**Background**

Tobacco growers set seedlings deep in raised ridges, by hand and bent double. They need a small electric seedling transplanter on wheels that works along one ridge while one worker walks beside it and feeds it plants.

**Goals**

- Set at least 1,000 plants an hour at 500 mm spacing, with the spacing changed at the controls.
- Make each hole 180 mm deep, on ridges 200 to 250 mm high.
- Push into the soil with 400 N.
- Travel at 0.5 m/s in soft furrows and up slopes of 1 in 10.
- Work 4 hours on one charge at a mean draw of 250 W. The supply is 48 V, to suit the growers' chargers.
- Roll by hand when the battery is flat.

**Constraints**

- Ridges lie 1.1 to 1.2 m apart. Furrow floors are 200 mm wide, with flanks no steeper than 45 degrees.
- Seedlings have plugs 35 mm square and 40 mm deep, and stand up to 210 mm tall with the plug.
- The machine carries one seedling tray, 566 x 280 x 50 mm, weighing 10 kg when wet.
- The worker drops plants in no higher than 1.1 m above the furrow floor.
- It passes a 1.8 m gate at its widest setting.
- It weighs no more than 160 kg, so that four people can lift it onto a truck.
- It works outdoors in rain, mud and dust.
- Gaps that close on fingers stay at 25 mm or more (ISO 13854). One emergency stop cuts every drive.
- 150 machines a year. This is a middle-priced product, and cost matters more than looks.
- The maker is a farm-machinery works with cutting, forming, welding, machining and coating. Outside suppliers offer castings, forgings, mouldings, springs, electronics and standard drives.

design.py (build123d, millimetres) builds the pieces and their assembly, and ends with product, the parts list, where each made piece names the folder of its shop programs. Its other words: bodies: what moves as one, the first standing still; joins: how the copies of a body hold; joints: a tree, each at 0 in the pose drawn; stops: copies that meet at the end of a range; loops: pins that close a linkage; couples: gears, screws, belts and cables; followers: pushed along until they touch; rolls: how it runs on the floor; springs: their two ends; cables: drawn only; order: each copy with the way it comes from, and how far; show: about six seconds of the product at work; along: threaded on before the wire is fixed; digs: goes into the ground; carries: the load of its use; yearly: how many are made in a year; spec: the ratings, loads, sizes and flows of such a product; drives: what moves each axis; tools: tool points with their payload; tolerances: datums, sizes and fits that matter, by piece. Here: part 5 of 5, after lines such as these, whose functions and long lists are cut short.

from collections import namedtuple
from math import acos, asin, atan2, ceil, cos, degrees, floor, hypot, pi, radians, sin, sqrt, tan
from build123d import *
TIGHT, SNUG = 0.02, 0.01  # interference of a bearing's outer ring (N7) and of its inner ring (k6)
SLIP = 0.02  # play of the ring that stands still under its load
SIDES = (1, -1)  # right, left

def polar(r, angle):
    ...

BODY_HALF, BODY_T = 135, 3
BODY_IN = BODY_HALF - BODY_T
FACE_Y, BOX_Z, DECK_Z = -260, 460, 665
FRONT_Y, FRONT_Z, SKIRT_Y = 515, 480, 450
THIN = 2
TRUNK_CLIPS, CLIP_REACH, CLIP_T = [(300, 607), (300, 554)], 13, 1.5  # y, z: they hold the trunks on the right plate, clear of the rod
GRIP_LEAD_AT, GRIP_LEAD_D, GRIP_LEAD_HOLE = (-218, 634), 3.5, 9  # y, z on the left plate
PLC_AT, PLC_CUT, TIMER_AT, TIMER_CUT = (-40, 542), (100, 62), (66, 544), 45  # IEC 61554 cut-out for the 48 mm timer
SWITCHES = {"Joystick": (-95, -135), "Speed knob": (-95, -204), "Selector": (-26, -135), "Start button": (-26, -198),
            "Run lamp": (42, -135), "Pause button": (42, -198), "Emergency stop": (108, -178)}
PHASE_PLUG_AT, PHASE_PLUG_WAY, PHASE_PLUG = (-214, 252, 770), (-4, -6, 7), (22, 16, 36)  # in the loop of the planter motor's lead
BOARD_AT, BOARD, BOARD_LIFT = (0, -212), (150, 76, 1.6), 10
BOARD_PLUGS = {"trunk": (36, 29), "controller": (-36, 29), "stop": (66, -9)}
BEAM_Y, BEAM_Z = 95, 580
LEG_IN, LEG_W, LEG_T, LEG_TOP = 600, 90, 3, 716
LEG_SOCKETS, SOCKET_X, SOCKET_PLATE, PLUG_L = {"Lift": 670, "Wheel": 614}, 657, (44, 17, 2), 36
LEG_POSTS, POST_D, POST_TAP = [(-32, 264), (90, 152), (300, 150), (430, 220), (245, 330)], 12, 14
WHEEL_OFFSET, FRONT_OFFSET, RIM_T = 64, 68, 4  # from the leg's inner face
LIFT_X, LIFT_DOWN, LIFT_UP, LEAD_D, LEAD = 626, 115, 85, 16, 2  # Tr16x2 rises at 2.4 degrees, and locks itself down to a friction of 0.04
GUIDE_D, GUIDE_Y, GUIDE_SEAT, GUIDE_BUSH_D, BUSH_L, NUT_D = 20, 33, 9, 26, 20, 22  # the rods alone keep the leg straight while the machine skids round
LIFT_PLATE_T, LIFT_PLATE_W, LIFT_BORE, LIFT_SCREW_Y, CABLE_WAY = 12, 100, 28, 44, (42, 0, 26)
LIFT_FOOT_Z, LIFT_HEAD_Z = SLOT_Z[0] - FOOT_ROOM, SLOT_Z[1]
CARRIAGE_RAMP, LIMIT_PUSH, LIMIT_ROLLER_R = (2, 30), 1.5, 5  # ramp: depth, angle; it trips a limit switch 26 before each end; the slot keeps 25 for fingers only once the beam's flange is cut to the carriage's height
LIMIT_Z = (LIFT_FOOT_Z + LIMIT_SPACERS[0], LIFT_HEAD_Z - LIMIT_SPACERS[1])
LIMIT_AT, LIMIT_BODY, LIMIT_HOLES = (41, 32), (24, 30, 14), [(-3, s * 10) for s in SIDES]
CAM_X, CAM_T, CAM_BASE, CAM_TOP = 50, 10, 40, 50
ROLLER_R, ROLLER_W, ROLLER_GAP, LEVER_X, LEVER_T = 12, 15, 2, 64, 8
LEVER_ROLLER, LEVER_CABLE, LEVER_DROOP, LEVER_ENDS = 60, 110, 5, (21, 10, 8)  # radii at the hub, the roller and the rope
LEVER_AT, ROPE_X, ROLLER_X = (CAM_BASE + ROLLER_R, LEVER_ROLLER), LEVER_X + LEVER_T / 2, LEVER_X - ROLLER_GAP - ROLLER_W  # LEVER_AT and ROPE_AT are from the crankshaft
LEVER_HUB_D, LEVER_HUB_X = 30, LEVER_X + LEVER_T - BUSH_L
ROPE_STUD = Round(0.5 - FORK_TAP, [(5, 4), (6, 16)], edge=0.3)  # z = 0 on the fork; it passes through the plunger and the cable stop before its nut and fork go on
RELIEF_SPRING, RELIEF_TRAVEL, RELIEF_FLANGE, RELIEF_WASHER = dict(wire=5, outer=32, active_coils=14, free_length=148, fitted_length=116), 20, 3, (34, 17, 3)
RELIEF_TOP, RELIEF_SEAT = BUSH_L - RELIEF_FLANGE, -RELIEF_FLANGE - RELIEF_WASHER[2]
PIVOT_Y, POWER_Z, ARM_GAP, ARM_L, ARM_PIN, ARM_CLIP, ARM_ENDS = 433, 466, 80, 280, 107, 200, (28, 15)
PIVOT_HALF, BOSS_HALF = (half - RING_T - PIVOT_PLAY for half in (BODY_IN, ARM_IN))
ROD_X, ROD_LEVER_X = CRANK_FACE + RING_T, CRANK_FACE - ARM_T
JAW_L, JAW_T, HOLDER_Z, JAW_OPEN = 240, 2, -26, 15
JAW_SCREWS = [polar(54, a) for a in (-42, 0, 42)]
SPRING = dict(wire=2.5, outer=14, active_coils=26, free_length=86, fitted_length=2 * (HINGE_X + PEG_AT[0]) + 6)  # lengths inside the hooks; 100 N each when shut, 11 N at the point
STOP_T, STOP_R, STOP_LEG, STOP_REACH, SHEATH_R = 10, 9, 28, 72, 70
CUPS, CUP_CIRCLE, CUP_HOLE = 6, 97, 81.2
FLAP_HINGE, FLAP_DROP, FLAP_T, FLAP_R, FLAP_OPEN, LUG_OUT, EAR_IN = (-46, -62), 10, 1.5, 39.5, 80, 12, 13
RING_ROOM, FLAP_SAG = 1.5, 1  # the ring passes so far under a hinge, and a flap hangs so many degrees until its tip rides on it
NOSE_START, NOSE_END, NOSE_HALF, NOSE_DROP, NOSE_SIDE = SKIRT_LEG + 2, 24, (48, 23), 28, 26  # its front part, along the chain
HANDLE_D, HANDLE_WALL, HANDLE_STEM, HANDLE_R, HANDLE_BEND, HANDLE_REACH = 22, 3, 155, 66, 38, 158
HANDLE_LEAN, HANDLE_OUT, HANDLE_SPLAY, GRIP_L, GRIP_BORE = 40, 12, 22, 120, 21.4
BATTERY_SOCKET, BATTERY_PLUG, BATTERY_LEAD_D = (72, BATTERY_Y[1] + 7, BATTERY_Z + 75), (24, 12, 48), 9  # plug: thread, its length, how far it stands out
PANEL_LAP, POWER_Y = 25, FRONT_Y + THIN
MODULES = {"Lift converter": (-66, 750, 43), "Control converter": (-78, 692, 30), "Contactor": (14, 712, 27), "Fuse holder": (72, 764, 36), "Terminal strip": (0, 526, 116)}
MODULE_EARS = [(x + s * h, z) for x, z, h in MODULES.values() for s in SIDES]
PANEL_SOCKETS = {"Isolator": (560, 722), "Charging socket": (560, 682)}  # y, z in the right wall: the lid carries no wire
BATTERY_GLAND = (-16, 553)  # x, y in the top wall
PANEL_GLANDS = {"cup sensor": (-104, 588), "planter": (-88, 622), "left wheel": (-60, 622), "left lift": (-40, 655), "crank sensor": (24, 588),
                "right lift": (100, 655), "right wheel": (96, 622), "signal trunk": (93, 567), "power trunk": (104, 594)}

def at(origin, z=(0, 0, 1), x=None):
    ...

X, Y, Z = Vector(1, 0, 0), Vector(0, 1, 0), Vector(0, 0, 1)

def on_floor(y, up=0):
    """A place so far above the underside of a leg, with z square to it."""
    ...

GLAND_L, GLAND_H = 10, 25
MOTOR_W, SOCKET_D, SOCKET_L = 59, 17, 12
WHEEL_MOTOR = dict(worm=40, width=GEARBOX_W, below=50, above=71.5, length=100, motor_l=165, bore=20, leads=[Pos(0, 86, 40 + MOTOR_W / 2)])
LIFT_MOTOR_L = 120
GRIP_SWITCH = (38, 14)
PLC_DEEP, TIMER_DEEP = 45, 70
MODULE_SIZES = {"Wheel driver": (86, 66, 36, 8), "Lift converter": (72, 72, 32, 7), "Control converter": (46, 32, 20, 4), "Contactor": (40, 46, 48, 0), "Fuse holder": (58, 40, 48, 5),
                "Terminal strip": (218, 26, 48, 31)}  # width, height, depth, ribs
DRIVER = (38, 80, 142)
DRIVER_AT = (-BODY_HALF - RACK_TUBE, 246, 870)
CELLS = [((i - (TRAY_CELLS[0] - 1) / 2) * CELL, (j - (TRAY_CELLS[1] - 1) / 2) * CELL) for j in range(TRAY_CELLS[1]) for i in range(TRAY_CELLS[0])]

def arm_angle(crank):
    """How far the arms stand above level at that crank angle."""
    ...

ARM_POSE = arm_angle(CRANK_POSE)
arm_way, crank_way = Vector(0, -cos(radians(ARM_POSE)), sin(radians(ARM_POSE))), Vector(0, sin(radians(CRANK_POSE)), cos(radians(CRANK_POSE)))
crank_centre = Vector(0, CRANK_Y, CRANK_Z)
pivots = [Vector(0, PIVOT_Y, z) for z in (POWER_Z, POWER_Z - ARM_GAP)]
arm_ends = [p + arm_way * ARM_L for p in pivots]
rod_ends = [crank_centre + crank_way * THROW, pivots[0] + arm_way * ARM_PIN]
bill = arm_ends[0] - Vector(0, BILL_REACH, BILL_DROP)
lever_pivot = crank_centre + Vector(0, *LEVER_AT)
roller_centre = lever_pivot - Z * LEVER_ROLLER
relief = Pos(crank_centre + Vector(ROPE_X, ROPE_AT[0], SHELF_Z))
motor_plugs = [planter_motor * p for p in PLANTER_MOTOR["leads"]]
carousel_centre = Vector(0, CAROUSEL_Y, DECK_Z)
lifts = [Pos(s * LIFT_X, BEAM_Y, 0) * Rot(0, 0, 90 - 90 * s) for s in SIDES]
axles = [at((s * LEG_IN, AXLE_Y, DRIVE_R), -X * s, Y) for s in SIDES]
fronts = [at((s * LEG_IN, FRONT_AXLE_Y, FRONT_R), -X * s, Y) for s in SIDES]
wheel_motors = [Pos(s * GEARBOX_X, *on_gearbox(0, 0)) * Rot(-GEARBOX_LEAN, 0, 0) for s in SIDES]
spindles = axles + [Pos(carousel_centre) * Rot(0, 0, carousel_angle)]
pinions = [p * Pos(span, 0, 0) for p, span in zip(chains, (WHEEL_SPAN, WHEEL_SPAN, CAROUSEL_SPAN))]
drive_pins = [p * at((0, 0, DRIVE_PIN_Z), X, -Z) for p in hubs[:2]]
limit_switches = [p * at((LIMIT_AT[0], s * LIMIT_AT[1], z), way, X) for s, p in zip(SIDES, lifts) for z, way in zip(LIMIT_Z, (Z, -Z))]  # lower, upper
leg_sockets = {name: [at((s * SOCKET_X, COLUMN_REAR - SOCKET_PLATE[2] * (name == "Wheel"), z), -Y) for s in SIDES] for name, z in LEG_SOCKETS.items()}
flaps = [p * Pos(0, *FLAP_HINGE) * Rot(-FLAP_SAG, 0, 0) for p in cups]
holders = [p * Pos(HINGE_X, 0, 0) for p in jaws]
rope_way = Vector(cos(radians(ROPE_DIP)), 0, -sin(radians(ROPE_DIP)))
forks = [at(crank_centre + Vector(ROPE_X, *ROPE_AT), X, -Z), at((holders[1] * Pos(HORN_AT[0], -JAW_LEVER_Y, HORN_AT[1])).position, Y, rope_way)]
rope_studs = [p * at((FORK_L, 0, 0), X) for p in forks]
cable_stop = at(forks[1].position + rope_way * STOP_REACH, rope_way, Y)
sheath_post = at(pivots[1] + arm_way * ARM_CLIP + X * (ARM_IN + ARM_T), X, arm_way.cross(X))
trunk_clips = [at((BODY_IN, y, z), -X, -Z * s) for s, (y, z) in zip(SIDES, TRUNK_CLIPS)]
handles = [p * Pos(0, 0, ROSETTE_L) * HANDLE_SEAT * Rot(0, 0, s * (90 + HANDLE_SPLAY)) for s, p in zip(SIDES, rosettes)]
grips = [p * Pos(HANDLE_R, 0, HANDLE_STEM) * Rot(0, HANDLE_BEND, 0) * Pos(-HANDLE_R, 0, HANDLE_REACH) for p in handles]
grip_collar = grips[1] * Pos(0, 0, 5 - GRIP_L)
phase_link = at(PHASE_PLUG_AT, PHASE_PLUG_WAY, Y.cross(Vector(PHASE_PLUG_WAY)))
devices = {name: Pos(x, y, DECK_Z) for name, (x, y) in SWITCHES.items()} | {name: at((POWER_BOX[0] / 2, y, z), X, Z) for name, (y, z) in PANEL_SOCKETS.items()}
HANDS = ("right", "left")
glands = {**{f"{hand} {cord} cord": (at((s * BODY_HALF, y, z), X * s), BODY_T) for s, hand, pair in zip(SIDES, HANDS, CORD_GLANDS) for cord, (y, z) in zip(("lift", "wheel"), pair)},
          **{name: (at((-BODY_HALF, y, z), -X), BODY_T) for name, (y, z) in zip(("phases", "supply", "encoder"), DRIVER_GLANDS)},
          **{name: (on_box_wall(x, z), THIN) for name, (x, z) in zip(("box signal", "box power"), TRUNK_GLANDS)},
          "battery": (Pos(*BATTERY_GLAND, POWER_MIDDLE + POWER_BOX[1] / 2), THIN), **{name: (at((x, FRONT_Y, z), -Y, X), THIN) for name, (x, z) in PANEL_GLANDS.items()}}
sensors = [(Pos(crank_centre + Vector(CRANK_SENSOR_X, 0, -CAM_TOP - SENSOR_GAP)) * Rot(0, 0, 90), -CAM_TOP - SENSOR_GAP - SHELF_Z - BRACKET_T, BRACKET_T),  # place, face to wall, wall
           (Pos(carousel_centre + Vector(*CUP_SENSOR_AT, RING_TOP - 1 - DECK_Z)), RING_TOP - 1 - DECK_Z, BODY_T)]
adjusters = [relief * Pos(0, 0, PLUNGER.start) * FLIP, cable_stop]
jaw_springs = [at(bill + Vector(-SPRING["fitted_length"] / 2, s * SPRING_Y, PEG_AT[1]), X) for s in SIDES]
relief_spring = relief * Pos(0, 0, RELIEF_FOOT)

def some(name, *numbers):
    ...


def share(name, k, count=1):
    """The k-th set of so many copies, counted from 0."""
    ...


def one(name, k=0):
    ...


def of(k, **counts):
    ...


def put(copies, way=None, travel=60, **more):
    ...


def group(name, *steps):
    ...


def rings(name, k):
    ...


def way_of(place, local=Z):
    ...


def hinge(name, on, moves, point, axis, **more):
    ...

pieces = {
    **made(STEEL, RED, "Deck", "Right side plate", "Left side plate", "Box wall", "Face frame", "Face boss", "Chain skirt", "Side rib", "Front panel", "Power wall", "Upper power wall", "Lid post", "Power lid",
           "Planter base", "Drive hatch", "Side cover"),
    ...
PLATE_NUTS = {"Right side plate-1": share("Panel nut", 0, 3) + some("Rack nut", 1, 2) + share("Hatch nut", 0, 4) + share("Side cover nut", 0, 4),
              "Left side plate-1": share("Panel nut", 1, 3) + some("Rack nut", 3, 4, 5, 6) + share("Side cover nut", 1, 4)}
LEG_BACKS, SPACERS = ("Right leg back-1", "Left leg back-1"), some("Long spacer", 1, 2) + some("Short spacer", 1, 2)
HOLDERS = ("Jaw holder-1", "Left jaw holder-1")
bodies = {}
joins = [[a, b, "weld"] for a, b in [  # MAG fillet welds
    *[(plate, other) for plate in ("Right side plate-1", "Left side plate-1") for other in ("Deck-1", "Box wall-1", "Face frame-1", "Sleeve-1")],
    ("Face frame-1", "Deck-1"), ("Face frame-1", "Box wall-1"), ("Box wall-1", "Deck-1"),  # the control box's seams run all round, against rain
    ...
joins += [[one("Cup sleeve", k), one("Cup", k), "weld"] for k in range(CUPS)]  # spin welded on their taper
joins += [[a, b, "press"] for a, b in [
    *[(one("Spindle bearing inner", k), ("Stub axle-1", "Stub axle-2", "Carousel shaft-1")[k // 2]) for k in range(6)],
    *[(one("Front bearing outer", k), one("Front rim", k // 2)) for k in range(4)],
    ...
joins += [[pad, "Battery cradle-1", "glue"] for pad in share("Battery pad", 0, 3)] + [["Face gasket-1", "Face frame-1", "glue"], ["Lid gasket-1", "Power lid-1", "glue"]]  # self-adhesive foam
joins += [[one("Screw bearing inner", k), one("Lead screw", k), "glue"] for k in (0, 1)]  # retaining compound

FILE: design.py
joins += [[one("Spindle bearing outer", k), one("Bearing housing", k // 2), "glue"] for k in range(6)]  # the same, so that they don't creep in the aluminium
joins += [[one("Pivot ring", k), one("Pivot bearing inner", k), "glue"] for k in range(10)]  # on a mandrel, so that they stay in line for the pin
joins += [["Seedling tray-1", "Rack floor-1", "rests"]]
joins += [[one(f"{name} clip", k), one(name, k), "clamp"] for name, k in (("Controller", 0), ("Timer", 0), ("Drive pin", 0), ("Drive pin", 1))]
joins += [[plant, "Seedling tray-1", "rests"] for plant in share("Seedling", 0, len(CELLS))]
joints, couples, stops, followers, drives = [], [], [], [], []


def spindle_copies(k):
    return of(k, Spindle_bearing_inner=2, Spindle_spacer=1, Hub_shim=1, Large_set_screw=1) + some("Spindle circlip", k + 1, k + 4)


for k, (s, hand) in enumerate(zip(SIDES, HANDS)):
    leg = f"{hand} leg"
    bodies[leg] = [LEG_BACKS[k], *of(
        k, Leg_plate=1, Leg_front=1, Leg_cap=1, Leg_post=len(LEG_POSTS), Axle_boss=1, Leg_cover=1, Cover_screw=len(LEG_POSTS) + 4, Hatch_standoff=2, Chain_hatch=1, Hatch_screw=2,
        Lift_socket=1, Lift_plug=1, Wheel_socket=1, Wheel_plug=1, Socket_washer=1, Socket_nut=2, Wheel_driver=1, Driver_stud=2, Driver_nut=2,
        Lift_plate=2, Lift_plate_screw=4, Guide_rod=2, Lift_motor=1, Lift_motor_screw=4, Thrust_bearing_lower=1, Screw_bearing_outer=1, Limit_switch=2, Limit_spacer=2, Upper_limit_spacer=2, Lower_limit_screw=2, Upper_limit_screw=2,
        Bearing_housing=1, Housing_bolt=4, Housing_nut=4, Spindle_bearing_outer=2, Wheel_chain=1, Wheel_gear_motor=1, Chain_guard=1, Guard_nut=2, Guard_screw=2, Gearbox_spacer=4, Gearbox_washer=4, Gearbox_bolt=4,
        Front_axle=1, Front_washer=1, Front_nut=2, Front_bearing_inner=2, Front_spacer=1, Front_ring=1, Thrust_cap=1, Thrust_seal=1)]
    bodies[f"{hand} wheel"] = spindle_copies(k) + of(k, Stub_axle=1, Axle_key=1, Axle_sprocket=1, Hub=1, Hub_bolt=6, Drive_pin=1, Drive_pin_clip=1, Drive_rim=1, Drive_tyre=1)
    bodies[f"{hand} motor shaft"] = of(k, Wheel_motor_shaft=1, Motor_sprocket=1, Small_set_screw=1)
    bodies[f"{hand} front wheel"] = of(k, Front_rim=1, Front_tyre=1, Front_bearing_outer=2)
    bodies[f"{hand} lead screw"] = of(k, Lead_screw=1, Lift_motor_shaft=1, Thrust_bearing_upper=1, Screw_bearing_inner=1)
    bodies[f"{hand} jaw"] = [HOLDERS[k], *of(k, Duckbill_jaw=1, Jaw_flange=1, Jaw_screw=len(JAW_SCREWS), Jaw_bush=2, Spring_anchor=2)]
    on, moves = (leg, "frame")[::s]
    joints += [{"name": f"{hand} lift", "type": "slide", "on": on, "moves": moves, "at": lifts[k].position + Z * BEAM_Z, "axis": Z * s, "range": [-LIFT_DOWN, LIFT_UP],
                "holds_by": of(k, Lead_screw=1, Lead_nut=1)},
               hinge(f"{hand} lead screw", leg, f"{hand} lead screw", lifts[k].position + Z * LIFT_HEAD_Z, Z),
               hinge(f"{hand} wheel", leg, f"{hand} wheel", axles[k].position, -X),
               hinge(f"{hand} motor shaft", leg, f"{hand} motor shaft", pinions[k].position, -X),
               hinge(f"{hand} front wheel", leg, f"{hand} front wheel", (fronts[k] * Pos(0, 0, FRONT_OFFSET)).position, -X)]
    for i, end in enumerate(("lower", "upper"), 2 * k):
        name = f"{hand} {end} limit"
        bodies[name] = [one("Limit plunger", i)]
        joints += [{"name": name, "type": "slide", "on": leg, "moves": name, "at": (limit_switches[i] * Pos(0, 0, LIMIT_BODY[2] / 2)).position, "axis": X * s, "range": [0, LIMIT_PUSH]}]
        followers += [{"joint": name, "between": [one("Limit plunger", i), one("Carriage", k)], "toward": -1}]
    couples += [{"follows": f"{hand} lead screw", "drive": f"{hand} lift", "ratio": -360 / LEAD, "between": of(k, Lead_screw=1, Lead_nut=1), "unit": True},
                {"follows": f"{hand} motor shaft", "drive": f"{hand} wheel", "between": of(k, Motor_sprocket=1, Axle_sprocket=1), "belt": one("Wheel chain", k)}]
    stops += [{"joint": f"{hand} lift", "at": end, "between": of(k, Carriage=1, Leg_plate=1)} for end in (-LIFT_DOWN, LIFT_UP)]
    drives += [{"joint": f"{hand} wheel", "by": of(k, Wheel_gear_motor=1, Wheel_motor_shaft=1), "rated": 50, "peak": 100, "speed": 144, "brake": True},
               {"joint": f"{hand} lift", "by": of(k, Lift_motor=1, Lift_motor_shaft=1), "rated": 1600, "peak": 2600, "speed": 5.6}]

for k, arm in enumerate(("power arm", "guide arm")):
    bodies[arm] = (of(k, Pivot_tube=1, Arm_bar=2, Cross_tube=1, Pivot_bearing_outer=2, Carrier_pin=1, Short_spacer=1)
                   + [copy for name in ("Pivot bearing inner", "Pivot ring", "Pin nut") for copy in share(name, k + 2, 2)])
bodies["power arm"] += ["Rod lever-1", "Lever tube-1", "Rod pin-1", "Pivot bearing inner-10", *some("Pivot ring", 10, 12), *some("Pin nut", 10, 11)]
bodies["guide arm"] += ["Sheath standoff-1", "Sheath clip-1", *some("Clip screw", 3, 4)]
bodies["left jaw"] += ["Jaw bar-1", "Jaw lever-1", "Fork pin-2", "Fork clip-2"]
bodies |= {
    "crank": ["Crankshaft-1", "Planter output-1", "Bevel input-1", "Bevel key-1", "Cam-1", "Crank-1", "Crank pin-1", "Pivot bearing inner-9", "Pin nut-9", *some("Pivot ring", 9, 11), *of(0, Crank_key=2, Crank_circlip=2)],
    "rod": ["Connecting rod-1", *some("Pivot bearing outer", 9, 10)],
    "duckbill": ["Duckbill frame-1", "Funnel-1", "Cable stop-1", "Cable adjuster-2", *share("Pivot bearing outer", 1, 4), *of(0, Cheek=2, Carrier_boss=2, Jaw_pin=2, Jaw_clip=4, Jaw_shim=4, Return_spring=2)],
    "lever": ["Cam lever-1", "Lever hub-1", "Lever bush-1", "Fork pin-1", "Fork clip-1", "Roller spacer-1", "Roller inner-1", "Roller screw, thread lock-1"],
    "lever fork": ["Rope fork-1", "Rope stud-1", "Fork nut-1"],
    "jaw fork": ["Rope fork-2", "Rope stud-2", "Fork nut-2"],
    "relief": ["Relief plunger-1", "Relief clip-1", "Cable adjuster-1"],
    "roller": ["Roller outer-1"],
    "bevel shaft": ["Bevel output-1", "Small sprocket-1", "Small set screw-3"],
    "carousel": ["Carousel shaft-1", "Large sprocket-1", "Carousel disc-1", "Torque limiter-1", *spindle_copies(2),
                 *of(0, Carousel_key=2, Disc_washer=6, Disc_screw=6, Cup=CUPS, Cup_sleeve=CUPS, Cup_washer=2 * CUPS, Cup_screw=2 * CUPS, Cup_nut=2 * CUPS, Flap_pin=CUPS, Flap_clip=CUPS)],
    **{f"flap {k + 1}": [one("Flap", k)] for k in range(CUPS)}}
ARM_SWING = [out(10 * (f(arm_angle(a) for a in range(360)) - ARM_POSE)) / 10 for f, out in ((min, floor), (max, ceil))]
LEVER_SWING = round(degrees(asin((CAM_TOP - CAM_BASE) / LEVER_ROLLER)), 1)
joints += [hinge("crank", "frame", "crank", crank_centre, -X, holds_by=["Planter gear motor-1", "Planter output-1"]),
           hinge("rod", "crank", "rod", rod_ends[0] + X * (ROD_X + 5), X),
           hinge("power arm", "frame", "power arm", pivots[0], -X, range=ARM_SWING),
           hinge("guide arm", "frame", "guide arm", pivots[1], -X, range=ARM_SWING),
           hinge("duckbill", "power arm", "duckbill", arm_ends[0], X, range=ARM_SWING),
           hinge("lever", "frame", "lever", lever_pivot + X * (LEVER_HUB_X + BUSH_L / 2), X, range=[0, LEVER_SWING]),
           hinge("lever fork", "lever", "lever fork", forks[0].position, -X, range=[0, LEVER_SWING], holds_by="load"),
           {"name": "relief", "type": "slide", "on": "frame", "moves": "relief", "at": relief.position + Z * RELIEF_TOP / 2, "axis": Z, "range": [0, RELIEF_TRAVEL]},
           hinge("roller", "lever", "roller", roller_centre + X * (ROLLER_X + ROLLER_W / 2), X),
           *[hinge(f"{hand} jaw", "duckbill", f"{hand} jaw", p.position, -Y * s, range=[0, JAW_OPEN]) for s, hand, p in zip(SIDES, HANDS, holders)],
           hinge("jaw fork", "left jaw", "jaw fork", forks[1].position, -Y, range=[0, JAW_OPEN], holds_by="load"),  # the taut rope keeps both forks in line
           hinge("bevel shaft", "frame", "bevel shaft", pinions[2].position + Z * 40, -Z),
           hinge("carousel", "frame", "carousel", carousel_centre, -Z),
           *[hinge(f"flap {k + 1}", "carousel", f"flap {k + 1}", p.position, way_of(p, -X), range=[0, FLAP_OPEN - FLAP_SAG]) for k, p in enumerate(flaps)]]
couples += [{"follows": "bevel shaft", "drive": "crank", "ratio": 0.5, "between": ["Bevel output-1", "Bevel input-1"], "unit": True},
            {"follows": "carousel", "drive": "bevel shaft", "between": ["Large sprocket-1", "Small sprocket-1"], "belt": "Carousel chain-1"},
            {"follows": "left jaw", "drive": "lever", "ratio": round(JAW_OPEN / LEVER_SWING, 2), "cable": True},
            {"follows": "right jaw", "drive": "left jaw", "ratio": 1, "between": list(HOLDERS)}]
stops += [{"joint": "relief", "at": 0, "between": ["Relief clip-1", "Relief bush-1"]}, {"joint": "relief", "at": RELIEF_TRAVEL, "between": ["Relief plunger-1", "Relief washer-1"]}]
stops += [{"joint": f"flap {k + 1}", "at": FLAP_OPEN - FLAP_SAG, "between": of(k, Flap=1, Cup=1)} for k in range(CUPS)]
followers += [{"joint": "lever", "between": ["Roller outer-1", "Cam-1"], "toward": -1}, *[{"joint": f"flap {k + 1}", "between": [one("Flap", k), "Guide ring-1"], "toward": 1} for k in range(CUPS)]]
drives += [{"joint": "crank", "by": ["Planter gear motor-1", "Planter output-1"], "rated": 50, "peak": 75, "speed": 180}]  # 1.27 N m x 80 x 0.55 gives 56


def gland_steps(*names, way_out=()):
    return [step for name in names for k, way in [(list(glands).index(name), way_of(glands[name][0]))]
            for step in (put(one("Gland", k), way, 15), put(one("Gland nut", k), path=[-way * GLAND_L, *way_out]))]

def sensor_steps(k):
    way = way_of(sensors[k][0])
    return [put(one("Proximity sensor", k), way), put(one("Sensor nut", 2 * k), way, 30), put(one("Sensor nut", 2 * k + 1), -way, 25)]


def spindle_steps(k, shaft, keys):
    """Each bearing is pressed on by its inner ring."""
    out, key = way_of(spindles[k]), way_of(spindles[k], X)
    return group(f"spindle {k + 1}", put(shaft), put(rings("Spindle bearing", 2 * k + 1), -out, 105), put(one("Spindle spacer", k), -out, 90), put(one("Bearing housing", k), -out, 105),
                 put(rings("Spindle bearing", 2 * k), -out), put(one("Spindle circlip", k), -out, 45), put(keys, key, 15))


def housing_steps(k, way, round_by=()):
    """The two front bolts may have to come round something."""
    bolts = share("Housing bolt", k, 4)
    return [put(f"@spindle {k + 1}", way), put(bolts[::2], path=[-way * 30, *round_by]), put(bolts[1::2], -way, 30), put(share("Housing nut", k, 4), way, 45)]


def hub_steps(k, hub):
    way = way_of(spindles[k])
    return [put(hub, way, 130), put(one("Hub shim", k), way, 20), put(one("Spindle circlip", k + 3), way, 20)]


def pinion_steps(k, wheel):
    return [put(wheel, way_of(pinions[k]) * (1 if k < 2 else -1), 25), put(one("Small set screw", k), way_of(pinions[k], -X), 10)]


def leg_steps(k):
    out, hand = X * SIDES[k], HANDS[k]
    return [
        spindle_steps(k, one("Stub axle", k), one("Axle key", k)),
        group(f"{hand} wheel motor", put(of(k, Wheel_gear_motor=1, Wheel_motor_shaft=1)), *pinion_steps(k, one("Motor sprocket", k))),
        group(f"{hand} carriage", put(one("Carriage", k)), put(share("Guide bush", 2 * k, 2), -Z, 30), put(share("Guide bush", 2 * k + 1, 2), Z, 30), put(share("Neck dowel", k, 2), -out, 20),
              put(one("Lead nut", k), -Z, 40), put(share("Lead nut screw", k, 4), -Z, 20), *[put(of(2 * k + i, Rod_wiper=2, Thread_wiper=1), -Z * s, 10) for i, s in enumerate(SIDES)]),
        group(f"{hand} thrust cap", put(one("Thrust cap", k)), put(one("Thrust seal", k), Z, 10)),
        group(f"{hand} lift head", put(one("Lift plate", 2 * k + 1)), put(rings("Screw bearing", k), Z, 20), put(share("Upper limit spacer", k, 2), -Z, 20), put(of(2 * k + 1, Limit_switch=1, Limit_plunger=1), -Z, 20), put(share("Upper limit screw", k, 2), -Z, 45)),
        group(f"{hand} lift", put(one("Lift plate", 2 * k)), put(of(k, Lift_motor=1, Lift_motor_shaft=1), -Z, 30), put(of(k, Thrust_bearing_lower=1, Thrust_bearing_upper=1), Z, 20), put(one("Lead screw", k), Z, 30),
              put(f"@{hand} thrust cap", Z, 320), put(share("Lift motor screw", k, 4), Z, 40), put(share("Limit spacer", k, 2), Z, 20), put(of(2 * k, Limit_switch=1, Limit_plunger=1), Z, 20),
              put(share("Lower limit screw", k, 2), Z, 75), put(share("Guide rod", k, 2), Z, 20), put(f"@{hand} carriage", Z, 200), put(f"@{hand} lift head", Z, 30)),
        group(f"{hand} drive wheel", put(one("Hub", k)), put(of(k, Drive_rim=1, Drive_tyre=1), out, 80), put(share("Hub bolt", k, 6), out, 20)),
        group(f"{hand} front wheel", put(of(k, Front_rim=1, Front_tyre=1)), put(rings("Front bearing", 2 * k), out), put(one("Front spacer", k), -out), put(rings("Front bearing", 2 * k + 1), -out)),
        group(f"{hand} beam", put(one("Beam", k)), put(one("Track bar", k), -out, 215), put(one("Beam flange", k), out)),
        group(f"{hand} guard", put(one("Chain guard", k)), put(share("Guard nut", k, 2), way_of(on_floor(0)), 10)),
        group(f"{hand} cover", put(one("Leg cover", k)), put(share("Hatch standoff", k, 2), -out, 20)),
        group(f"{hand} leg shell", put(one("Leg plate", k)), put(of(k, Leg_post=len(LEG_POSTS), Axle_boss=1), out), put(LEG_BACKS[k], out, 100), put(one("Leg front", k), out, 100), put(one("Leg cap", k), Z)),
        group(f"{hand} leg", put(f"@{hand} leg shell"), put(share("Driver stud", k, 2), -out, 15), *housing_steps(k, -out), put(one("Axle sprocket", k), out, 90), put(one("Large set screw", k), -Y, 15),
              put(share("Gearbox spacer", k, 4), out, 90), put(f"@{hand} wheel motor", out, 100), put(share("Gearbox washer", k, 4), -out), put(share("Gearbox bolt", k, 4), -out), put(one("Wheel chain", k), in_place="threaded"),
              put(f"@{hand} guard", out, 100), put(share("Guard screw", k, 2), -way_of(on_floor(0)), 15), put(one("Wheel driver", k), out, 100), put(share("Driver nut", k, 2), out, 100),
              put(f"@{hand} lift", out, 120), put(share("Lift plate screw", k, 4), -out, 20), put(f"@{hand} beam", -out), put(share("Neck screw", k, 4), -out, 30),
              put(one("Socket washer", k), -Y, 15), *[put(of(k, **{f"{name}_socket": 1, f"{name}_plug": 1}), -Y, 15) for name in LEG_SOCKETS], put(share("Socket nut", k, 2), Y, GLAND_L),
              put(f"@{hand} cover", out), put(share("Cover screw", k, len(LEG_POSTS) + 4), out, 20), put(one("Chain hatch", k), out), put(share("Hatch screw", k, 2), out, 15),
              put(one("Front axle", k), -out, 130), put(one("Front washer", k), out), put(one("Front nut", 2 * k), out), put(f"@{hand} front wheel", -out, 130), put(one("Front ring", k), -out),
              put(one("Front nut", 2 * k + 1), -out), *hub_steps(k, f"@{hand} drive wheel"), put(one("Drive pin", k), way_of(drive_pins[k]), 55), put(one("Drive pin clip", k), way_of(drive_pins[k], Y), 25))]


def bearing_pair(k):
    return [put(rings("Pivot bearing", 2 * k), X, 20), put(SPACERS[k], -X, 260), put(rings("Pivot bearing", 2 * k + 1), -X, 20), put(one("Pivot ring", 2 * k), X, 20), put(one("Pivot ring", 2 * k + 1), -X, 20)]


def pin_steps(k, pin):
    return [put(pin, X, 320 if k < 2 else 135), put(one("Pin nut", 2 * k), X, 20), put(one("Pin nut", 2 * k + 1), -X, 20)]


def fork_steps(k, travel, *way_out):
    """One end of the Bowden cable, which comes with its studs and adjusters on it."""
    way = way_of(rope_studs[k])
    return [*[put(one(name, k), path=[move, *way_out]) for name, move in (("Rope fork", way * 20), ("Fork pin", way_of(forks[k]) * 20), ("Fork clip", way * -10), ("Fork nut", way * 10))],
            put(one("Rope stud", k), way, travel), put(one("Cable adjuster", k), way, 20)]


def device_steps(*names):
    """Under the deck, the nut is held to the hole before the switch drops in."""
    steps = []
    for name in names:
        way, nut = way_of(devices[name]), one("Switch nut", list(devices).index(name))
        device = put([one(name), one(f"{name} head")], way)
        steps += [put(nut, path=[(0, -25, -48), (-SWITCHES[name][0], 0, 0), Y * -150]), device] if name in SWITCHES else [device, put(nut, path=[-way * 45, Y * 50])]
    return steps


order = [
    *leg_steps(0), *leg_steps(1),
    group("left holder", put("Left jaw holder-1"), put("Jaw bar-1", Y, 130), put("Jaw lever-1", Y, 20)),
    *[step for k in (0, 1) for step in (
        group(f"arm weldment {k + 1}", put(one("Pivot tube", k)), put(one("Arm bar", 2 * k), X, 100), put(one("Cross tube", k), -X), put(one("Arm bar", 2 * k + 1), -X, 100),
              *[put("Lever tube-1", X), put("Rod lever-1", X)] * (k == 0)),
        group(f"arm {k + 1}", put(f"@arm weldment {k + 1}"), *bearing_pair(k)),
        group(f"blade {k + 1}", put(one("Jaw flange", k)), put(one("Duckbill jaw", k), -Z)),
        group(f"jaw {k + 1}", put(("Jaw holder-1", "@left holder")[k]), *[step for i, s in enumerate(SIDES) for way in [way_of(holders[k], Y * s)] for step in (put(one("Jaw bush", 2 * k + i), path=[way * 6, Z * -30]), put(one("Spring anchor", 2 * k + i), -way, 10))],
              put(f"@blade {k + 1}", -Z), put(share("Jaw screw", k, len(JAW_SCREWS)), -Z, 15)),
        group(f"handle weldment {k + 1}", put(one("Handle hub", k)), put(one("Index pin", k), -X * SIDES[k], 30), put(one("Handle", k), way_of(handles[k]))),
        group(f"handle {k + 1}", put(f"@handle weldment {k + 1}"), *[put("Grip switch-1", way_of(grips[k]), 135), put("Collar screw-1", way_of(grips[k], Y), 15)] * k,
              put(one("Grip", k), way_of(grips[k]), 125)))],
    group("duckbill weldment", put("Duckbill frame-1"), put("Funnel-1", Z), put("Cable stop-1", Y), put(some("Cheek", 1, 2), Y), put(some("Carrier boss", 1, 2), X, 90)),
    group("duckbill", put("@duckbill weldment"), *bearing_pair(2), *bearing_pair(3), put("@jaw 1", -Z, 80), put("@jaw 2", -X, 100),
          put(share("Jaw shim", 0, 4), -Z, 40), put(some("Jaw pin", 1, 2), -Y, 145), put(share("Jaw clip", 0, 4), Z, 15), put(some("Return spring", 1, 2), -Z, 30), *fork_steps(1, 65)),
    group("linkage", put("@duckbill"), put("@arm 1", Y), *pin_steps(2, "Carrier pin-1"), put("@arm 2", Y), *pin_steps(3, "Carrier pin-2"),
          put("Sheath standoff-1", X), put("Clip screw-3", -X, 15), put("Sheath clip-1", X), put("Clip screw-4", X, 15)),
    group("crank", put("Crank-1"), put("Crank pin-1", -X)),
    group("rod", put("Connecting rod-1"), put(rings("Pivot bearing", 8), -X), put(rings("Pivot bearing", 9), -X), put(some("Pivot ring", 9, 10), -X)),
    group("bracket weldment", put("Lever bracket-1"), put("Lever stud-1", X, 10)),
    group("bracket", put("@bracket weldment"), put("Relief bush-1", -Z, 20), put("Relief washer-1", -Z, 10), put("Relief spring-1", -Z, 10), put("Relief plunger-1", -Z, 145), put("Relief clip-1", X, 20),
          *sensor_steps(0)),  # the spring is compressed in a press while its clip goes on
    group("lever weldment", put("Cam lever-1"), put("Lever hub-1", -X, 15)),
    group("lever", put("@lever weldment"), put("Lever bush-1", X, 25), put("Roller spacer-1", -X), put(["Roller inner-1", "Roller outer-1"], -X), put("Roller screw, thread lock-1", -X)),
    group("crankshaft", put("Crankshaft-1"), put(of(0, Crank_key=2, Bevel_key=1), crank_way, 15)),
    group("bevel box", put(["Bevel gearbox-1", "Bevel input-1", "Bevel output-1"]), *pinion_steps(2, "Small sprocket-1"), put(some("Bevel mount", 1, 2), Z, 15)),
    group("gearing", put(["Planter gear motor-1", "Planter output-1"]), put(some("Motor plug", 1, 2), -X, 15), put("@bracket", X), put(share("Bracket screw", 0, 4), X, 25), put("@crankshaft", X, 140),
          put("Crank circlip-1", -X, 35), put("@bevel box", -X, 35), put("@lever", X), put("Lever clip-1", Y, 20), put("Cam-1", X), put("@crank", X), put("Crank circlip-2", X, 10),
          put("@rod", X, 40), put("Pivot ring-11", X, 25), put("Pin nut-9", X, 20)),
    group("planter drive", put("Planter base-1"), put("Battery cradle-1", Z), put("@gearing", -Z), put(share("Drive washer", 0, 6), Z, 10), put(of(0, Drive_screw=4, Mount_screw=2), Z, 25),
          put(share("Battery pad", 0, 3), Z)),
    group("battery", put("Battery-1"), put("Battery strap-1", Y, 100)),
    *[group(f"cup {k + 1}", put(one("Cup", k)), put(one("Cup sleeve", k), Z, 25)) for k in range(CUPS)],
    group("carousel", put("Torque limiter-1"), put("Carousel disc-1", Z), put(share("Disc washer", 0, 6), Z, 10), put(share("Disc screw", 0, 6), Z, 20), *[put(f"@cup {k + 1}", Z, 90) for k in range(CUPS)],
          put(share("Cup washer", 0, 2 * CUPS), Z, 10), put(share("Cup screw", 0, 2 * CUPS), Z, 15), put(share("Cup nut", 0, 2 * CUPS), -Z, 10),
          *[step for k, p in enumerate(flaps) for step in (put(one("Flap", k), -Z, 30), put(one("Flap pin", k), way_of(p, X), 40), put(one("Flap clip", k), way_of(p, -Y), 10))]),
    group("box wall", put("Box wall-1"), put(share("Board standoff", 0, 6), -Z, 15)),
    group("control face", put("Face plate-1"), put(["Controller-1", "Controller display-1"], -Y, 70), put("Controller clip-1", Y), put(["Timer-1", "Timer display-1"], -Y, 90), put("Timer clip-1", Y, 85),
          put(["Window frame-1", "Window pane-1"], -Y), put(share("Window screw", 0, 4), Y, 15)),
    group("power box", put("Front panel-1"), put(of(0, Lid_post=4), Y), put("Power wall-1", Y), put("Upper power wall-1", Y)),
    group("power panel", put("@power box"), put(share("Module stud", 0, len(MODULE_EARS)), -Y, 15), *gland_steps(*PANEL_GLANDS, "battery"), put([one(name) for name in MODULES], Y, 80),
          put(share("Module nut", 0, len(MODULE_EARS)), Y, 80), *device_steps(*PANEL_SOCKETS)),
    group("power lid", put("Power lid-1"), put("Lid gasket-1", -Y, 20)),
    group("rack weldment", put("Rack bearer-1"), put(some("Rack tie", 1, 2), Y), put(some("Rack outrigger", 1, 2), Y), put(["Driver post-1", "Rack post-1", "Rack post-2"], -Z), put("Rack rail-1", Z),
          put(share("Stanchion", 0, 6), Z), put("Rack rail-2", Z)),
    group("rack", put("@rack weldment"), put("Planter driver-1", -X), put(some("Driver screw", 1, 2), X, 30), put("Rack floor-1", Z, 70), put(share("Floor screw", 0, 4), Z, 30)),
    *[group(hand + " side", put(plate), put(nuts, -X * s, 10)) for s, hand, (plate, nuts) in zip(SIDES, HANDS, PLATE_NUTS.items())],
    group("face frame", put("Face frame-1"), put(share("Face boss", 0, 6), -Y, 20)),
    group("deck", put("Deck-1"), put("Chain skirt-1", -Z)),
    group("body", put("@right side"), put("@box wall", -X), put("@face frame", -Y), put("Side rib-1", -X), put("@left side", -X), put("Side rib-2", -Y), put("@deck", Z, 200),
          put("Sleeve-1", X, 480), put("Rosette-1", X), put("Rosette-2", -X)),
    spindle_steps(2, "Carousel shaft-1", some("Carousel key", 1, 2)),
    put("@body"),
    *[step for k, hand in enumerate(HANDS) for step in (put(f"@{hand} leg", X * SIDES[k], 260), put(share("Track washer", k, 2), Y, 10), put(share("Track bolt", k, 2), Y, 25))],
    *gland_steps(*[name for name, (p, _) in glands.items() if abs(p.position.X) == BODY_HALF]), *gland_steps("box signal", "box power", way_out=[(-40, -20, -30), Y * -140]),
    put("Grommet-1", -X, 10), put("Breather-1", -Z, 10), put("Breather nut-1", path=[Z * 20, Y * -70]), put(some("Trunk clip", 1, 2), -X, 20), put(some("Clip screw", 1, 2), X, 15), put(some("Clip nut", 1, 2), -X, 20),
    *housing_steps(2, Z, [Y * -25, Z * -280]), put("Large sprocket-1", path=[[0, 0, -22], [0, -100, 0]]), put("Large set screw-3", way_of(spindles[2], -X), 15), *sensor_steps(1),
    put("@planter drive", Z, 350), put(some("Base shim", 1, 2), path=[Y * 45, Z * -25, X * -8, Y * 250]), put(some("Base bolt", 1, 2), X, 15), put(some("Base bolt", 3, 4), -X, 15),
    put("Carousel chain-1", in_place="threaded"), put(some("Nose standoff", 1, 2), -Z, 300), put(some("Nose screw", 1, 2), Z, 20), put("Chain nose-1", path=[Z * -27, Y * 30, Z * -280]), put(some("Nose screw", 3, 4), -Z, 260),
    put(share("Ring spacer", 0, 4), Z), put("Guide ring-1", Z), put(share("Ring screw", 0, 4), Z, 40), put("Ring nut-1", path=[Z * -12, Y * -60, Z * -280]), put(share("Cover standoff", 0, 3), -Z, 300),
    put("Chain cover-1", path=[Z * -8, Y * -80, Z * -280]), put(share("Chain cover screw", 0, 3), -Z, 260),
    put("@linkage", -Z, 220), *pin_steps(0, "Pivot pin-1"), *pin_steps(1, "Pivot pin-2"), *fork_steps(0, 255, Y * 120),
    put("Rod pin-1", X, 210), put("Pin nut-11", -X, 20), put("Pivot ring-12", X, 40), put("Pin nut-10", X, 40), put("Port plug-1", X, 10), put("Drive hatch-1", X, 20), put(share("Hatch screw", 1, 4), X, 15),
    *[step for k, s in enumerate(SIDES) for step in (put(one("Side cover", k), X * s, 20), put(share("Side cover screw", k, 4), X * s, 15))],
    *hub_steps(2, "@carousel"),
    put("Relay board-1", path=[Z * 30, Y * -120]), put(share("Board screw", 0, 6), path=[Z * 30, Y * -120]), *device_steps(*SWITCHES), put("Face gasket-1", -Y), put("@control face", -Y, 100), put(share("Face screw", 0, 6), -Y, 15),
    put("@power panel", Y, 70), put(share("Panel screw", 0, 3), X, 15), put(share("Panel screw", 1, 3), -X, 15), put("@power lid", Y), put(share("Lid seal", 0, 4), Y, 10), put(share("Lid screw", 0, 4), Y, 15),
    put("@rack", Z, 350), put(some("Rack bolt", 1, 2), X, 30), put(some("Rack bolt", 3, 4, 5, 6), -X, 30),
    *[step for k in (0, 1) for out in [X * SIDES[k]] for step in (put(f"@handle {k + 1}", out, 20), put(one("Knob washer", k), out), put(one("Star knob", k), out))],
    put("@battery", X, 330), put("Strap bolt-1", Z, 15), put("Battery plug-1", Y, 20), put("Phase plug-1", -X, 20), put("Seedling tray-1", Z), put(share("Seedling", 0, len(CELLS)), Z)]


def placed(steps):
    return [copy for step in steps for copy in (placed(step["steps"]) if "group" in step else step["put"]) if copy[0] != "@"]


moving = {copy for copies in bodies.values() for copy in copies}
bodies["frame"] = [copy for copy in placed(order) if copy not in moving]


def cable(d, *corners, finish="black rubber"):
    """Through corners that are rounded as far as they can be; a name among them is the body that carries those that follow."""
    body, points = "frame", []
    for corner in corners:
        if isinstance(corner, str):
            body = corner
        else:
            points.append((body, Vector(corner)))
    legs = [b - a for (_, a), (_, b) in zip(points, points[1:])]
    bent = [False] + [u.get_angle(v) > 1 for u, v in zip(legs, legs[1:])] + [False]
    through = []
    for k, (body, p) in enumerate(points):
        u, v = legs[max(k - 1, 0)], legs[min(k, len(legs) - 1)]
        reach = min(u.length / (1 + bent[k - 1]), v.length / (1 + bent[k + 1]), 70) if bent[k] else 0
        for way, sign in ((u.normalized(), -1), (v.normalized(), 1)):
            if not through or (p + way * reach * sign - through[-1][1]).length > 1.5:
                through.append([body, p + way * reach * sign, way])
    return {"d": d, "finish": finish, "through": through}


def coil(d, turns, side, *controls):
    """The corners of a coiled cord round a Bezier curve, four to a turn; mirrored for the left side."""
    line, corners = Edge.make_bezier(*controls), []
    for k in range(int(4 * turns) + 1):
        way = line % (k / 4 / turns)
        p = line @ (k / 4 / turns) + Z.cross(way).normalized().rotate(Axis((0, 0, 0), way), 90 * k) * 3.15 * d * sqrt(2)
        corners.append((side * p.X, p.Y, p.Z))
    return corners


def out_of(name, inside=0, outside=0):
    """Outward through a gland, with a straight before and after."""
    return [(glands[name][0] * Pos(0, 0, z)).position for z in sorted({-GLAND_L - inside, -GLAND_L, GLAND_H, GLAND_H + outside})]


def into(name, outside=0, inside=0):
    return out_of(name, inside, outside)[::-1]


def to_strip(name, outside):
    """Through a gland of the power box, and down into the terminal strip; some step aside on the way."""
    x, z = PANEL_GLANDS[name]
    aside = [(x + STRIP_STEP[name], STRIP_Y, z - 40)] if name in STRIP_STEP else []
    return [*into(name, outside, STRIP_Y - FRONT_Y - GLAND_L), *aside, (x + STRIP_STEP.get(name, 0), STRIP_Y, STRIP_TOP)]


def through_clip(place, d):
    """From its front to its rear."""
    return sorted(((place * Pos(CLIP_REACH, s * 7, d / 2 + CLIP_T)).position for s in SIDES), key=lambda p: -p.Y)


def line_of(place, *distances):
    return [(place * Pos(0, 0, z)).position for z in distances]


def to_controller(x, z=PLC_AT[1]):
    return [(x, PLC_Y + 20, z), (x, PLC_Y, z)]


def from_switch(name):
    return [(devices[name] * Pos(5, 0, z)).position for z in (-44, -66)]


def to_board(plug):
    x, y = (a + b for a, b in zip(BOARD_AT, BOARD_PLUGS[plug]))
    return [(x, y, BOARD_TOP + 44), (x, y, BOARD_TOP + (10 if plug == "controller" else 12))]


def edge_of(name, side):
    """The height of a module's top or underside."""
    return MODULES[name][1] + side * MODULE_SIZES[name][1] / 2


STRIP_Y, STRIP_TOP, PLC_Y, BOARD_TOP = POWER_Y + 38, edge_of("Terminal strip", 1), FACE_Y + PLC_DEEP + 8, BOX_Z + THIN + BOARD_LIFT + BOARD[2]
LINK_Y, RED_WIRE, GREY_WIRE, STRIP_STEP = POWER_Y + 14, "red plastic", "grey plastic", {"right lift": -34, "right wheel": -20}
FUSE_X, FUSE_Z, FUSE_UNDER = MODULES["Fuse holder"][0] - MODULE_SIZES["Fuse holder"][0] / 2, MODULES["Fuse holder"][1], edge_of("Fuse holder", -1)
isolator_in, isolator_out, charge_in = ((devices[name] * Pos(x, 0, -44)).position for name, x in (("Isolator", 5), ("Isolator", -5), ("Charging socket", 5)))
# The battery's lead lies in an open loop, so that its plug can be pulled.
battery_lead = [*line_of(at(BATTERY_SOCKET, Y), -BATTERY_PLUG[1] - 2, BATTERY_PLUG[2], BATTERY_GLAND[1] - BATTERY_SOCKET[1]), (*BATTERY_GLAND, BATTERY_SOCKET[2]), *into("battery")]
# The Bowden cable has a PTFE liner. It passes between the arms' pivots and along the guide arm; while it pulls, it turns through some 215 degrees, in bends of R 64 or more.
sheath_gap, sheath_mouth = Vector(ROPE_X, PIVOT_Y, POWER_Z - ARM_GAP / 2 - 4), (cable_stop * Pos(0, 0, 18)).position
bowden = [["relief", (adjusters[0] * Pos(0, 0, 10)).position, -Z], ["frame", Vector(ROPE_X, relief.position.Y, POWER_Z + 12), -Z], ["frame", sheath_gap, Vector(0, *polar(1, 212))],
          *[["guide arm", p, arm_way] for p in through_clip(sheath_post * Pos(0, 0, NOSE_DROP), 6)],
          ["duckbill", sheath_mouth + (rope_way + Y) * SHEATH_R, -Y], *[["duckbill", p, -rope_way] for p in line_of(cable_stop, 18, 10)]]
rope_ends = [(p * Pos(0, 0, ROPE_STUD.outside[-1][1])).position for p in rope_studs]
held_trunks = [[front + Y * 40, front, rear, rear - Y * 40] for front, rear in (through_clip(p, 10) for p in trunk_clips)]
grip_lead = [*line_of(grip_collar * Pos(HANDLE_D / 2 + 3, 0, 0), -GRIP_SWITCH[1], GRIP_L - HANDLE_REACH - 23), (handles[1] * Pos(HANDLE_D / 2 + 3, 0, 40)).position]  # along the inside of the handle's bend

# 48 V rail: battery, 25 Ah, 50 A plug, 40 A fuse, isolator, on 4 mm2. Ahead of the contactor, the isolator feeds the control converter through the 3 A fuse.
# Through the contactor it feeds three 25 A drivers (15 A fuse each) and the lift converter (10 A fuse).
# Each of the three brushless motors draws 6 to 8 A at its rated torque, and is held to 12 A. The charging socket has a 10 A fuse.
# 24 V control rail: control converter, 3 A; 0.7 A are drawn. It feeds controller, timer, lamp and sensors and, through a 2 A fuse and the emergency stop, the coils of the contactor and of K1 to K4 (0.3 A).
# The stop thus cuts all five drives, and carries none of their current; the controller stays on, and keeps its counts.
# 24 V lift rail: lift converter, 15 A, behind the contactor. It feeds only the two lift motors (3 A each, 5 A at the peak), each through its own 7.5 A fuse and two relays.
# Lift motors: motor leads (2 x 0.75 mm2) and Hall encoder in the thin coiled cords. They run only while the joystick is held. A limit switch 26 before each end opens the motor's lead, and its diode lets it run back;
# the controller zeroes each count on the lower one, and keeps the legs level.
# Wheel motors: a driver in each leg, with phases (3 x 1.5 mm2), Hall encoder and brake in one 9 mm lead. Only its supply (2 x 1.5 mm2) and the RS-485 pair run in the thick coiled cord.
# Each driver releases its motor's brake (0.2 A), which holds without current; with the drive pins pulled, the wheels run free.
# Planter motor: planter driver on the left post; one cable each for the phases (3 x 1.5 mm2), the encoder, and the supply (2 x 1.5 mm2) with the RS-485 pair.
# Terminal strip, 26 of 32 ways: 0 V (5), driver supplies (3), lift rail (2), control rail (2), contactor coil, lift leads (4), lift encoders (4), sensors (2), RS-485 (2), charging line.
# Power trunk (10 x 0.75 mm2, the lift rail and its return on two each): strip to relay board. Signal trunk (12 x 0.25 mm2): strip to controller. Joystick, knob, selector, buttons, grip switch, lamp and timer: controller.
cables = [
    cable(BATTERY_LEAD_D, *battery_lead, (*BATTERY_GLAND, FUSE_Z), (FUSE_X, BATTERY_GLAND[1], FUSE_Z)),  # two cores in one round sheath; plus goes to the fuse
    cable(3.8, *battery_lead, (*BATTERY_GLAND, STRIP_TOP)),  # and minus to the strip
    cable(4.2, (68, isolator_in.Y, FUSE_UNDER), (68, isolator_in.Y, isolator_in.Z), isolator_in, finish=RED_WIRE),  # fuse to isolator
    cable(4.2, isolator_out, (MODULES["Contactor"][0] + MODULE_SIZES["Contactor"][0] / 2, isolator_out.Y, isolator_out.Z), finish=RED_WIRE),  # isolator to contactor
    cable(2.5, isolator_out - Y * 3, (60, 548, isolator_out.Z), (60, 548, FUSE_UNDER), finish=RED_WIRE),  # isolator to the 3 A fuse
    cable(2.5, (FUSE_X, 533, 750), (-24, 533, 750), (-24, 533, 692), (-55, 533, 692), finish=RED_WIRE),  # and on to the control converter
    cable(4.2, (26, 541, edge_of("Contactor", 1)), (26, 541, FUSE_Z), (FUSE_X, 541, FUSE_Z), finish=RED_WIRE),  # contactor to the drives' fuses
    cable(5, (FUSE_X, 535, 778), (-30, 535, 778), finish=RED_WIRE),  # to the lift converter
    cable(5, charge_in, (42, charge_in.Y, charge_in.Z), (42, charge_in.Y, STRIP_TOP)),  # charging socket
    *[cable(d, (x, y, edge_of(name, -1)), (x, y, STRIP_TOP), finish=GREY_WIRE)
      for d, name, x, y in ((8, "Fuse holder", 52, 538), (6, "Lift converter", -50, 540), (5, "Control converter", -74, LINK_Y), (4, "Contactor", 0, 535))],
    cable(7, *to_strip("planter", 0)[::-1], *out_of("supply", BODY_HALF - GLAND_L + PANEL_GLANDS["planter"][0], 40), (-234, 350, 690), (-256, 250, 790), (-238, 190, 925), (-168, 178, 930),
          (-168, DRIVER_AT[1] - DRIVER[1] / 2, 930)),
    cable(7, *line_of(motor_plugs[0], PLUG_L, PLUG_L + 24.5), *out_of("phases", 29, 30), *line_of(phase_link, -45, 0), finish="#2a1c18 rubber"),
    cable(7, *line_of(phase_link, PHASE_PLUG[2], PHASE_PLUG[2] + 45), (-230, 170, 902), (DRIVER_AT[0] - 20, 164, 902), (DRIVER_AT[0] - 20, 194, 902), finish="#2a1c18 rubber"),
    cable(4.5, *line_of(motor_plugs[1], PLUG_L, PLUG_L + 36.5), (-108, 400, 740), *out_of("encoder", 17, 20), (-195, 340, 725), (-200, 255, 790), (-200, 186, 862), (-170, 184, 868),
          (-170, DRIVER_AT[1] - DRIVER[1] / 2, 868)),
    cable(4.5, *line_of(sensors[0][0], -48, -85), *to_strip("crank sensor", 70), finish=GREY_WIRE),
    cable(4.5, (sensors[1][0] * Pos(0, 0, -48)).position, (sensors[1][0] * Pos(0, 0, -68)).position, (-120, 200, 610), (-120, 330, 590), *to_strip("cup sensor", 50), finish=GREY_WIRE),
    cable(10, *to_strip("power trunk", 50)[::-1], *held_trunks[0], (116, 150, 614), *into("box power", 40, 41), (112, -166, 556), *to_board("trunk"), finish=GREY_WIRE),
    cable(9, *to_strip("signal trunk", 50)[::-1], *held_trunks[1], (86, 150, 614), *into("box signal", 40, 37), (74, -162, 562), (-1, -162, 542), *to_controller(-1)[1:], finish=GREY_WIRE),
    cable(GRIP_LEAD_D, *grip_lead, (-176, -150, 632), (-168, -175, 600), (-149, -214, 604), *[(x, *GRIP_LEAD_AT) for x in (-149, -BODY_HALF - 2, -BODY_IN + 3, -116)], (-116, -200, 570), *to_controller(-84, 538)),
    *[cable(4, *from_switch(name), (x, PLC_Y + 20, 572), *to_controller(x), finish="blue plastic")
      for name, x in (("Speed knob", -81), ("Joystick", -72), ("Start button", -53), ("Selector", -44), ("Pause button", -28), ("Run lamp", -36))],
    cable(4, *from_switch("Emergency stop"), (108, -205, BOARD_TOP + 44), *to_board("stop"), finish=RED_WIRE),
    cable(4, (56, FACE_Y + TIMER_DEEP + 8, 540), (56, -166, 540), (20, -166, 520), (-14, -172, 508), *to_controller(-14, 539), finish="blue plastic"),
    cable(5, *to_controller(-62)[::-1], *to_board("controller"), finish="blue plastic"),
    {"d": 6, "finish": "black rubber", "through": bowden},
    {"d": 2.5, "finish": "steel", "through": [["lever", rope_ends[0], -Z], *bowden, ["left jaw", rope_ends[1], -rope_way]]}]
for k, (s, hand) in enumerate(zip(SIDES, HANDS)):
    leg, motor_end, driver_face = f"{hand} leg", LIFT_FOOT_Z - LIFT_PLATE_T - LIFT_MOTOR_L, s * (LEG_IN + LEG_T + MODULE_SIZES["Wheel driver"][2])
    wheel_lead = wheel_motors[k] * WHEEL_MOTOR["leads"][0]
    lift_in, wheel_in = ([*to_strip(f"{hand} {cord}", 0)[::-1], *out_of(f"{hand} {cord} cord", BODY_HALF - GLAND_L - abs(PANEL_GLANDS[f"{hand} {cord}"][0]), outside)] for cord, outside in (("lift", 10), ("wheel", 22)))
    lift_plug, wheel_plug = ([(leg_sockets[name][k] * Pos(0, 0, z)).position for z in (PLUG_L + 36, PLUG_L, -GLAND_L, -GLAND_L - 22)] for name in LEG_SOCKETS)
    cables += [
        cable(5, *lift_in, *coil(5, 32.5, s, (198, 337, 664), (330, 230, 640), (450, 150, 618), (545, 108, 624)), (s * 572, 50, 640), leg, *lift_plug[:2]),
        cable(5, leg, *lift_plug[2:], (s * 673, 88, 635), (s * 673, 88, motor_end + 7), (s * (LIFT_X + 16.5), 88, motor_end + 7)),
        cable(4, leg, (s * 673, 127, LIMIT_Z[1] - LIMIT_BODY[2]), (s * 673, 127, LIMIT_Z[0] + LIMIT_BODY[2]), finish=GREY_WIRE),  # the limit switches lie in series in one lead of the motor
        cable(4, leg, (s * 674, 112, LIMIT_Z[0] + 7), (s * 674, 98, LIMIT_Z[0] + 7), (s * 674, 98, motor_end + 7), (s * (LIFT_X + 17.5), 98, motor_end + 7), finish=GREY_WIRE),
        cable(6.5, *wheel_in, *coil(6.5, 25.5, s, (196, 290, 616), (290, 150, 640), (310, 10, 660), (535, 42, 566)), (s * 590, 5, 565), leg, *wheel_plug[:2]),
        cable(6.5, leg, *wheel_plug[2:], (s * 665, 99, 560), (s * 665, 99, 400), (s * 665, 99, 343), (s * 665, 150, 343), (driver_face, 150, 343)),
        cable(9, leg, (driver_face, 180, 305), (s * 670, 180, 305), *line_of(wheel_lead, SOCKET_L + 32, SOCKET_L))]

product = {
    "name": "Electric seedling transplanter, four-wheeled field robot",
    "yearly": 150,
    "pieces": pieces,
    "bodies": bodies,
    "joins": joins,
    "joints": joints,
    "stops": stops,
    "couples": couples,
    "loops": [{"between": ["rod", "power arm"], "at": rod_ends[1] + X * (ROD_X + 5), "axis": X}, {"between": ["duckbill", "guide arm"], "at": arm_ends[1], "axis": X}],
    "followers": followers,
    "springs": [{"copy": copy, "from": [a, p.position], "to": [b, p.position + way_of(p) * sizes["fitted_length"]]} for copy, p, sizes, a, b in (
        *[(one("Return spring", k), p, SPRING, "left jaw", "right jaw") for k, p in enumerate(jaw_springs)], ("Relief spring-1", relief_spring, RELIEF_SPRING, "relief", "frame"))],
    "drives": drives,
    "tools": [{"on": "Duckbill jaw-1", "at": bill + Vector(4, 0, -JAW_L), "payload_kg": 0.1}],
    "rolls": {"along": Y, "wheels": [[f"{hand} {wheel}", one(tyre, k)] for k, hand in enumerate(HANDS) for wheel, tyre in (("wheel", "Drive tyre"), ("front wheel", "Front tyre"))]},
    "digs": some("Duckbill jaw", 1, 2),
    "carries": [{"on": ["Rack floor-1"], "newtons": 100}],
    "cables": cables,
    "order": order,
    "show": [{"move": {"right lift": 55, "left lift": 55}, "seconds": 0.8}, {"move": {"right lift": 0, "left lift": 0}, "seconds": 0.8}, {"move": {"crank": 392}, "seconds": 2.2, "steady": True},
             {"move": {"roll": 500}, "seconds": 1}, {"move": {"crank": 752}, "seconds": 2, "steady": True}],
    "spec": {"grams": 128000,
             "volts": 48, "watts": 250, "run_hours": 4, "use": "outdoor",
             "fastening": "medium thread lock on every screw that goes into metal and has no lock nut; M12 pin nuts 45 N m, M16 axle nuts 80 N m",
             "loads": [{"on": "Duckbill jaw-1", "newtons": 200, "way": Z}, {"on": "Duckbill jaw-2", "newtons": 200, "way": Z}]},
    "tolerances": {name: {"features": [{"at": [d / 2, 0, z], "size": size} for z in places]} for name, d, size, places in (  # bearing seats, drawn at the middle of their bands
        ("Stub axle", 25 + SNUG, "js6", [0, 42]), ("Carousel shaft", 25 + SNUG, "js6", [0, 42]), ("Front axle", 20 - SLIP, "js6", [FRONT_OFFSET]), ("Bearing housing", 52 + SLIP, "JS7", [0, 42]),
        ("Pivot tube", 32 - TIGHT, "JS7", [s * (PIVOT_HALF - 5) for s in SIDES]), ("Carrier boss", 32 - TIGHT, "JS7", [s * (BOSS_HALF - 5) for s in SIDES]))},
}
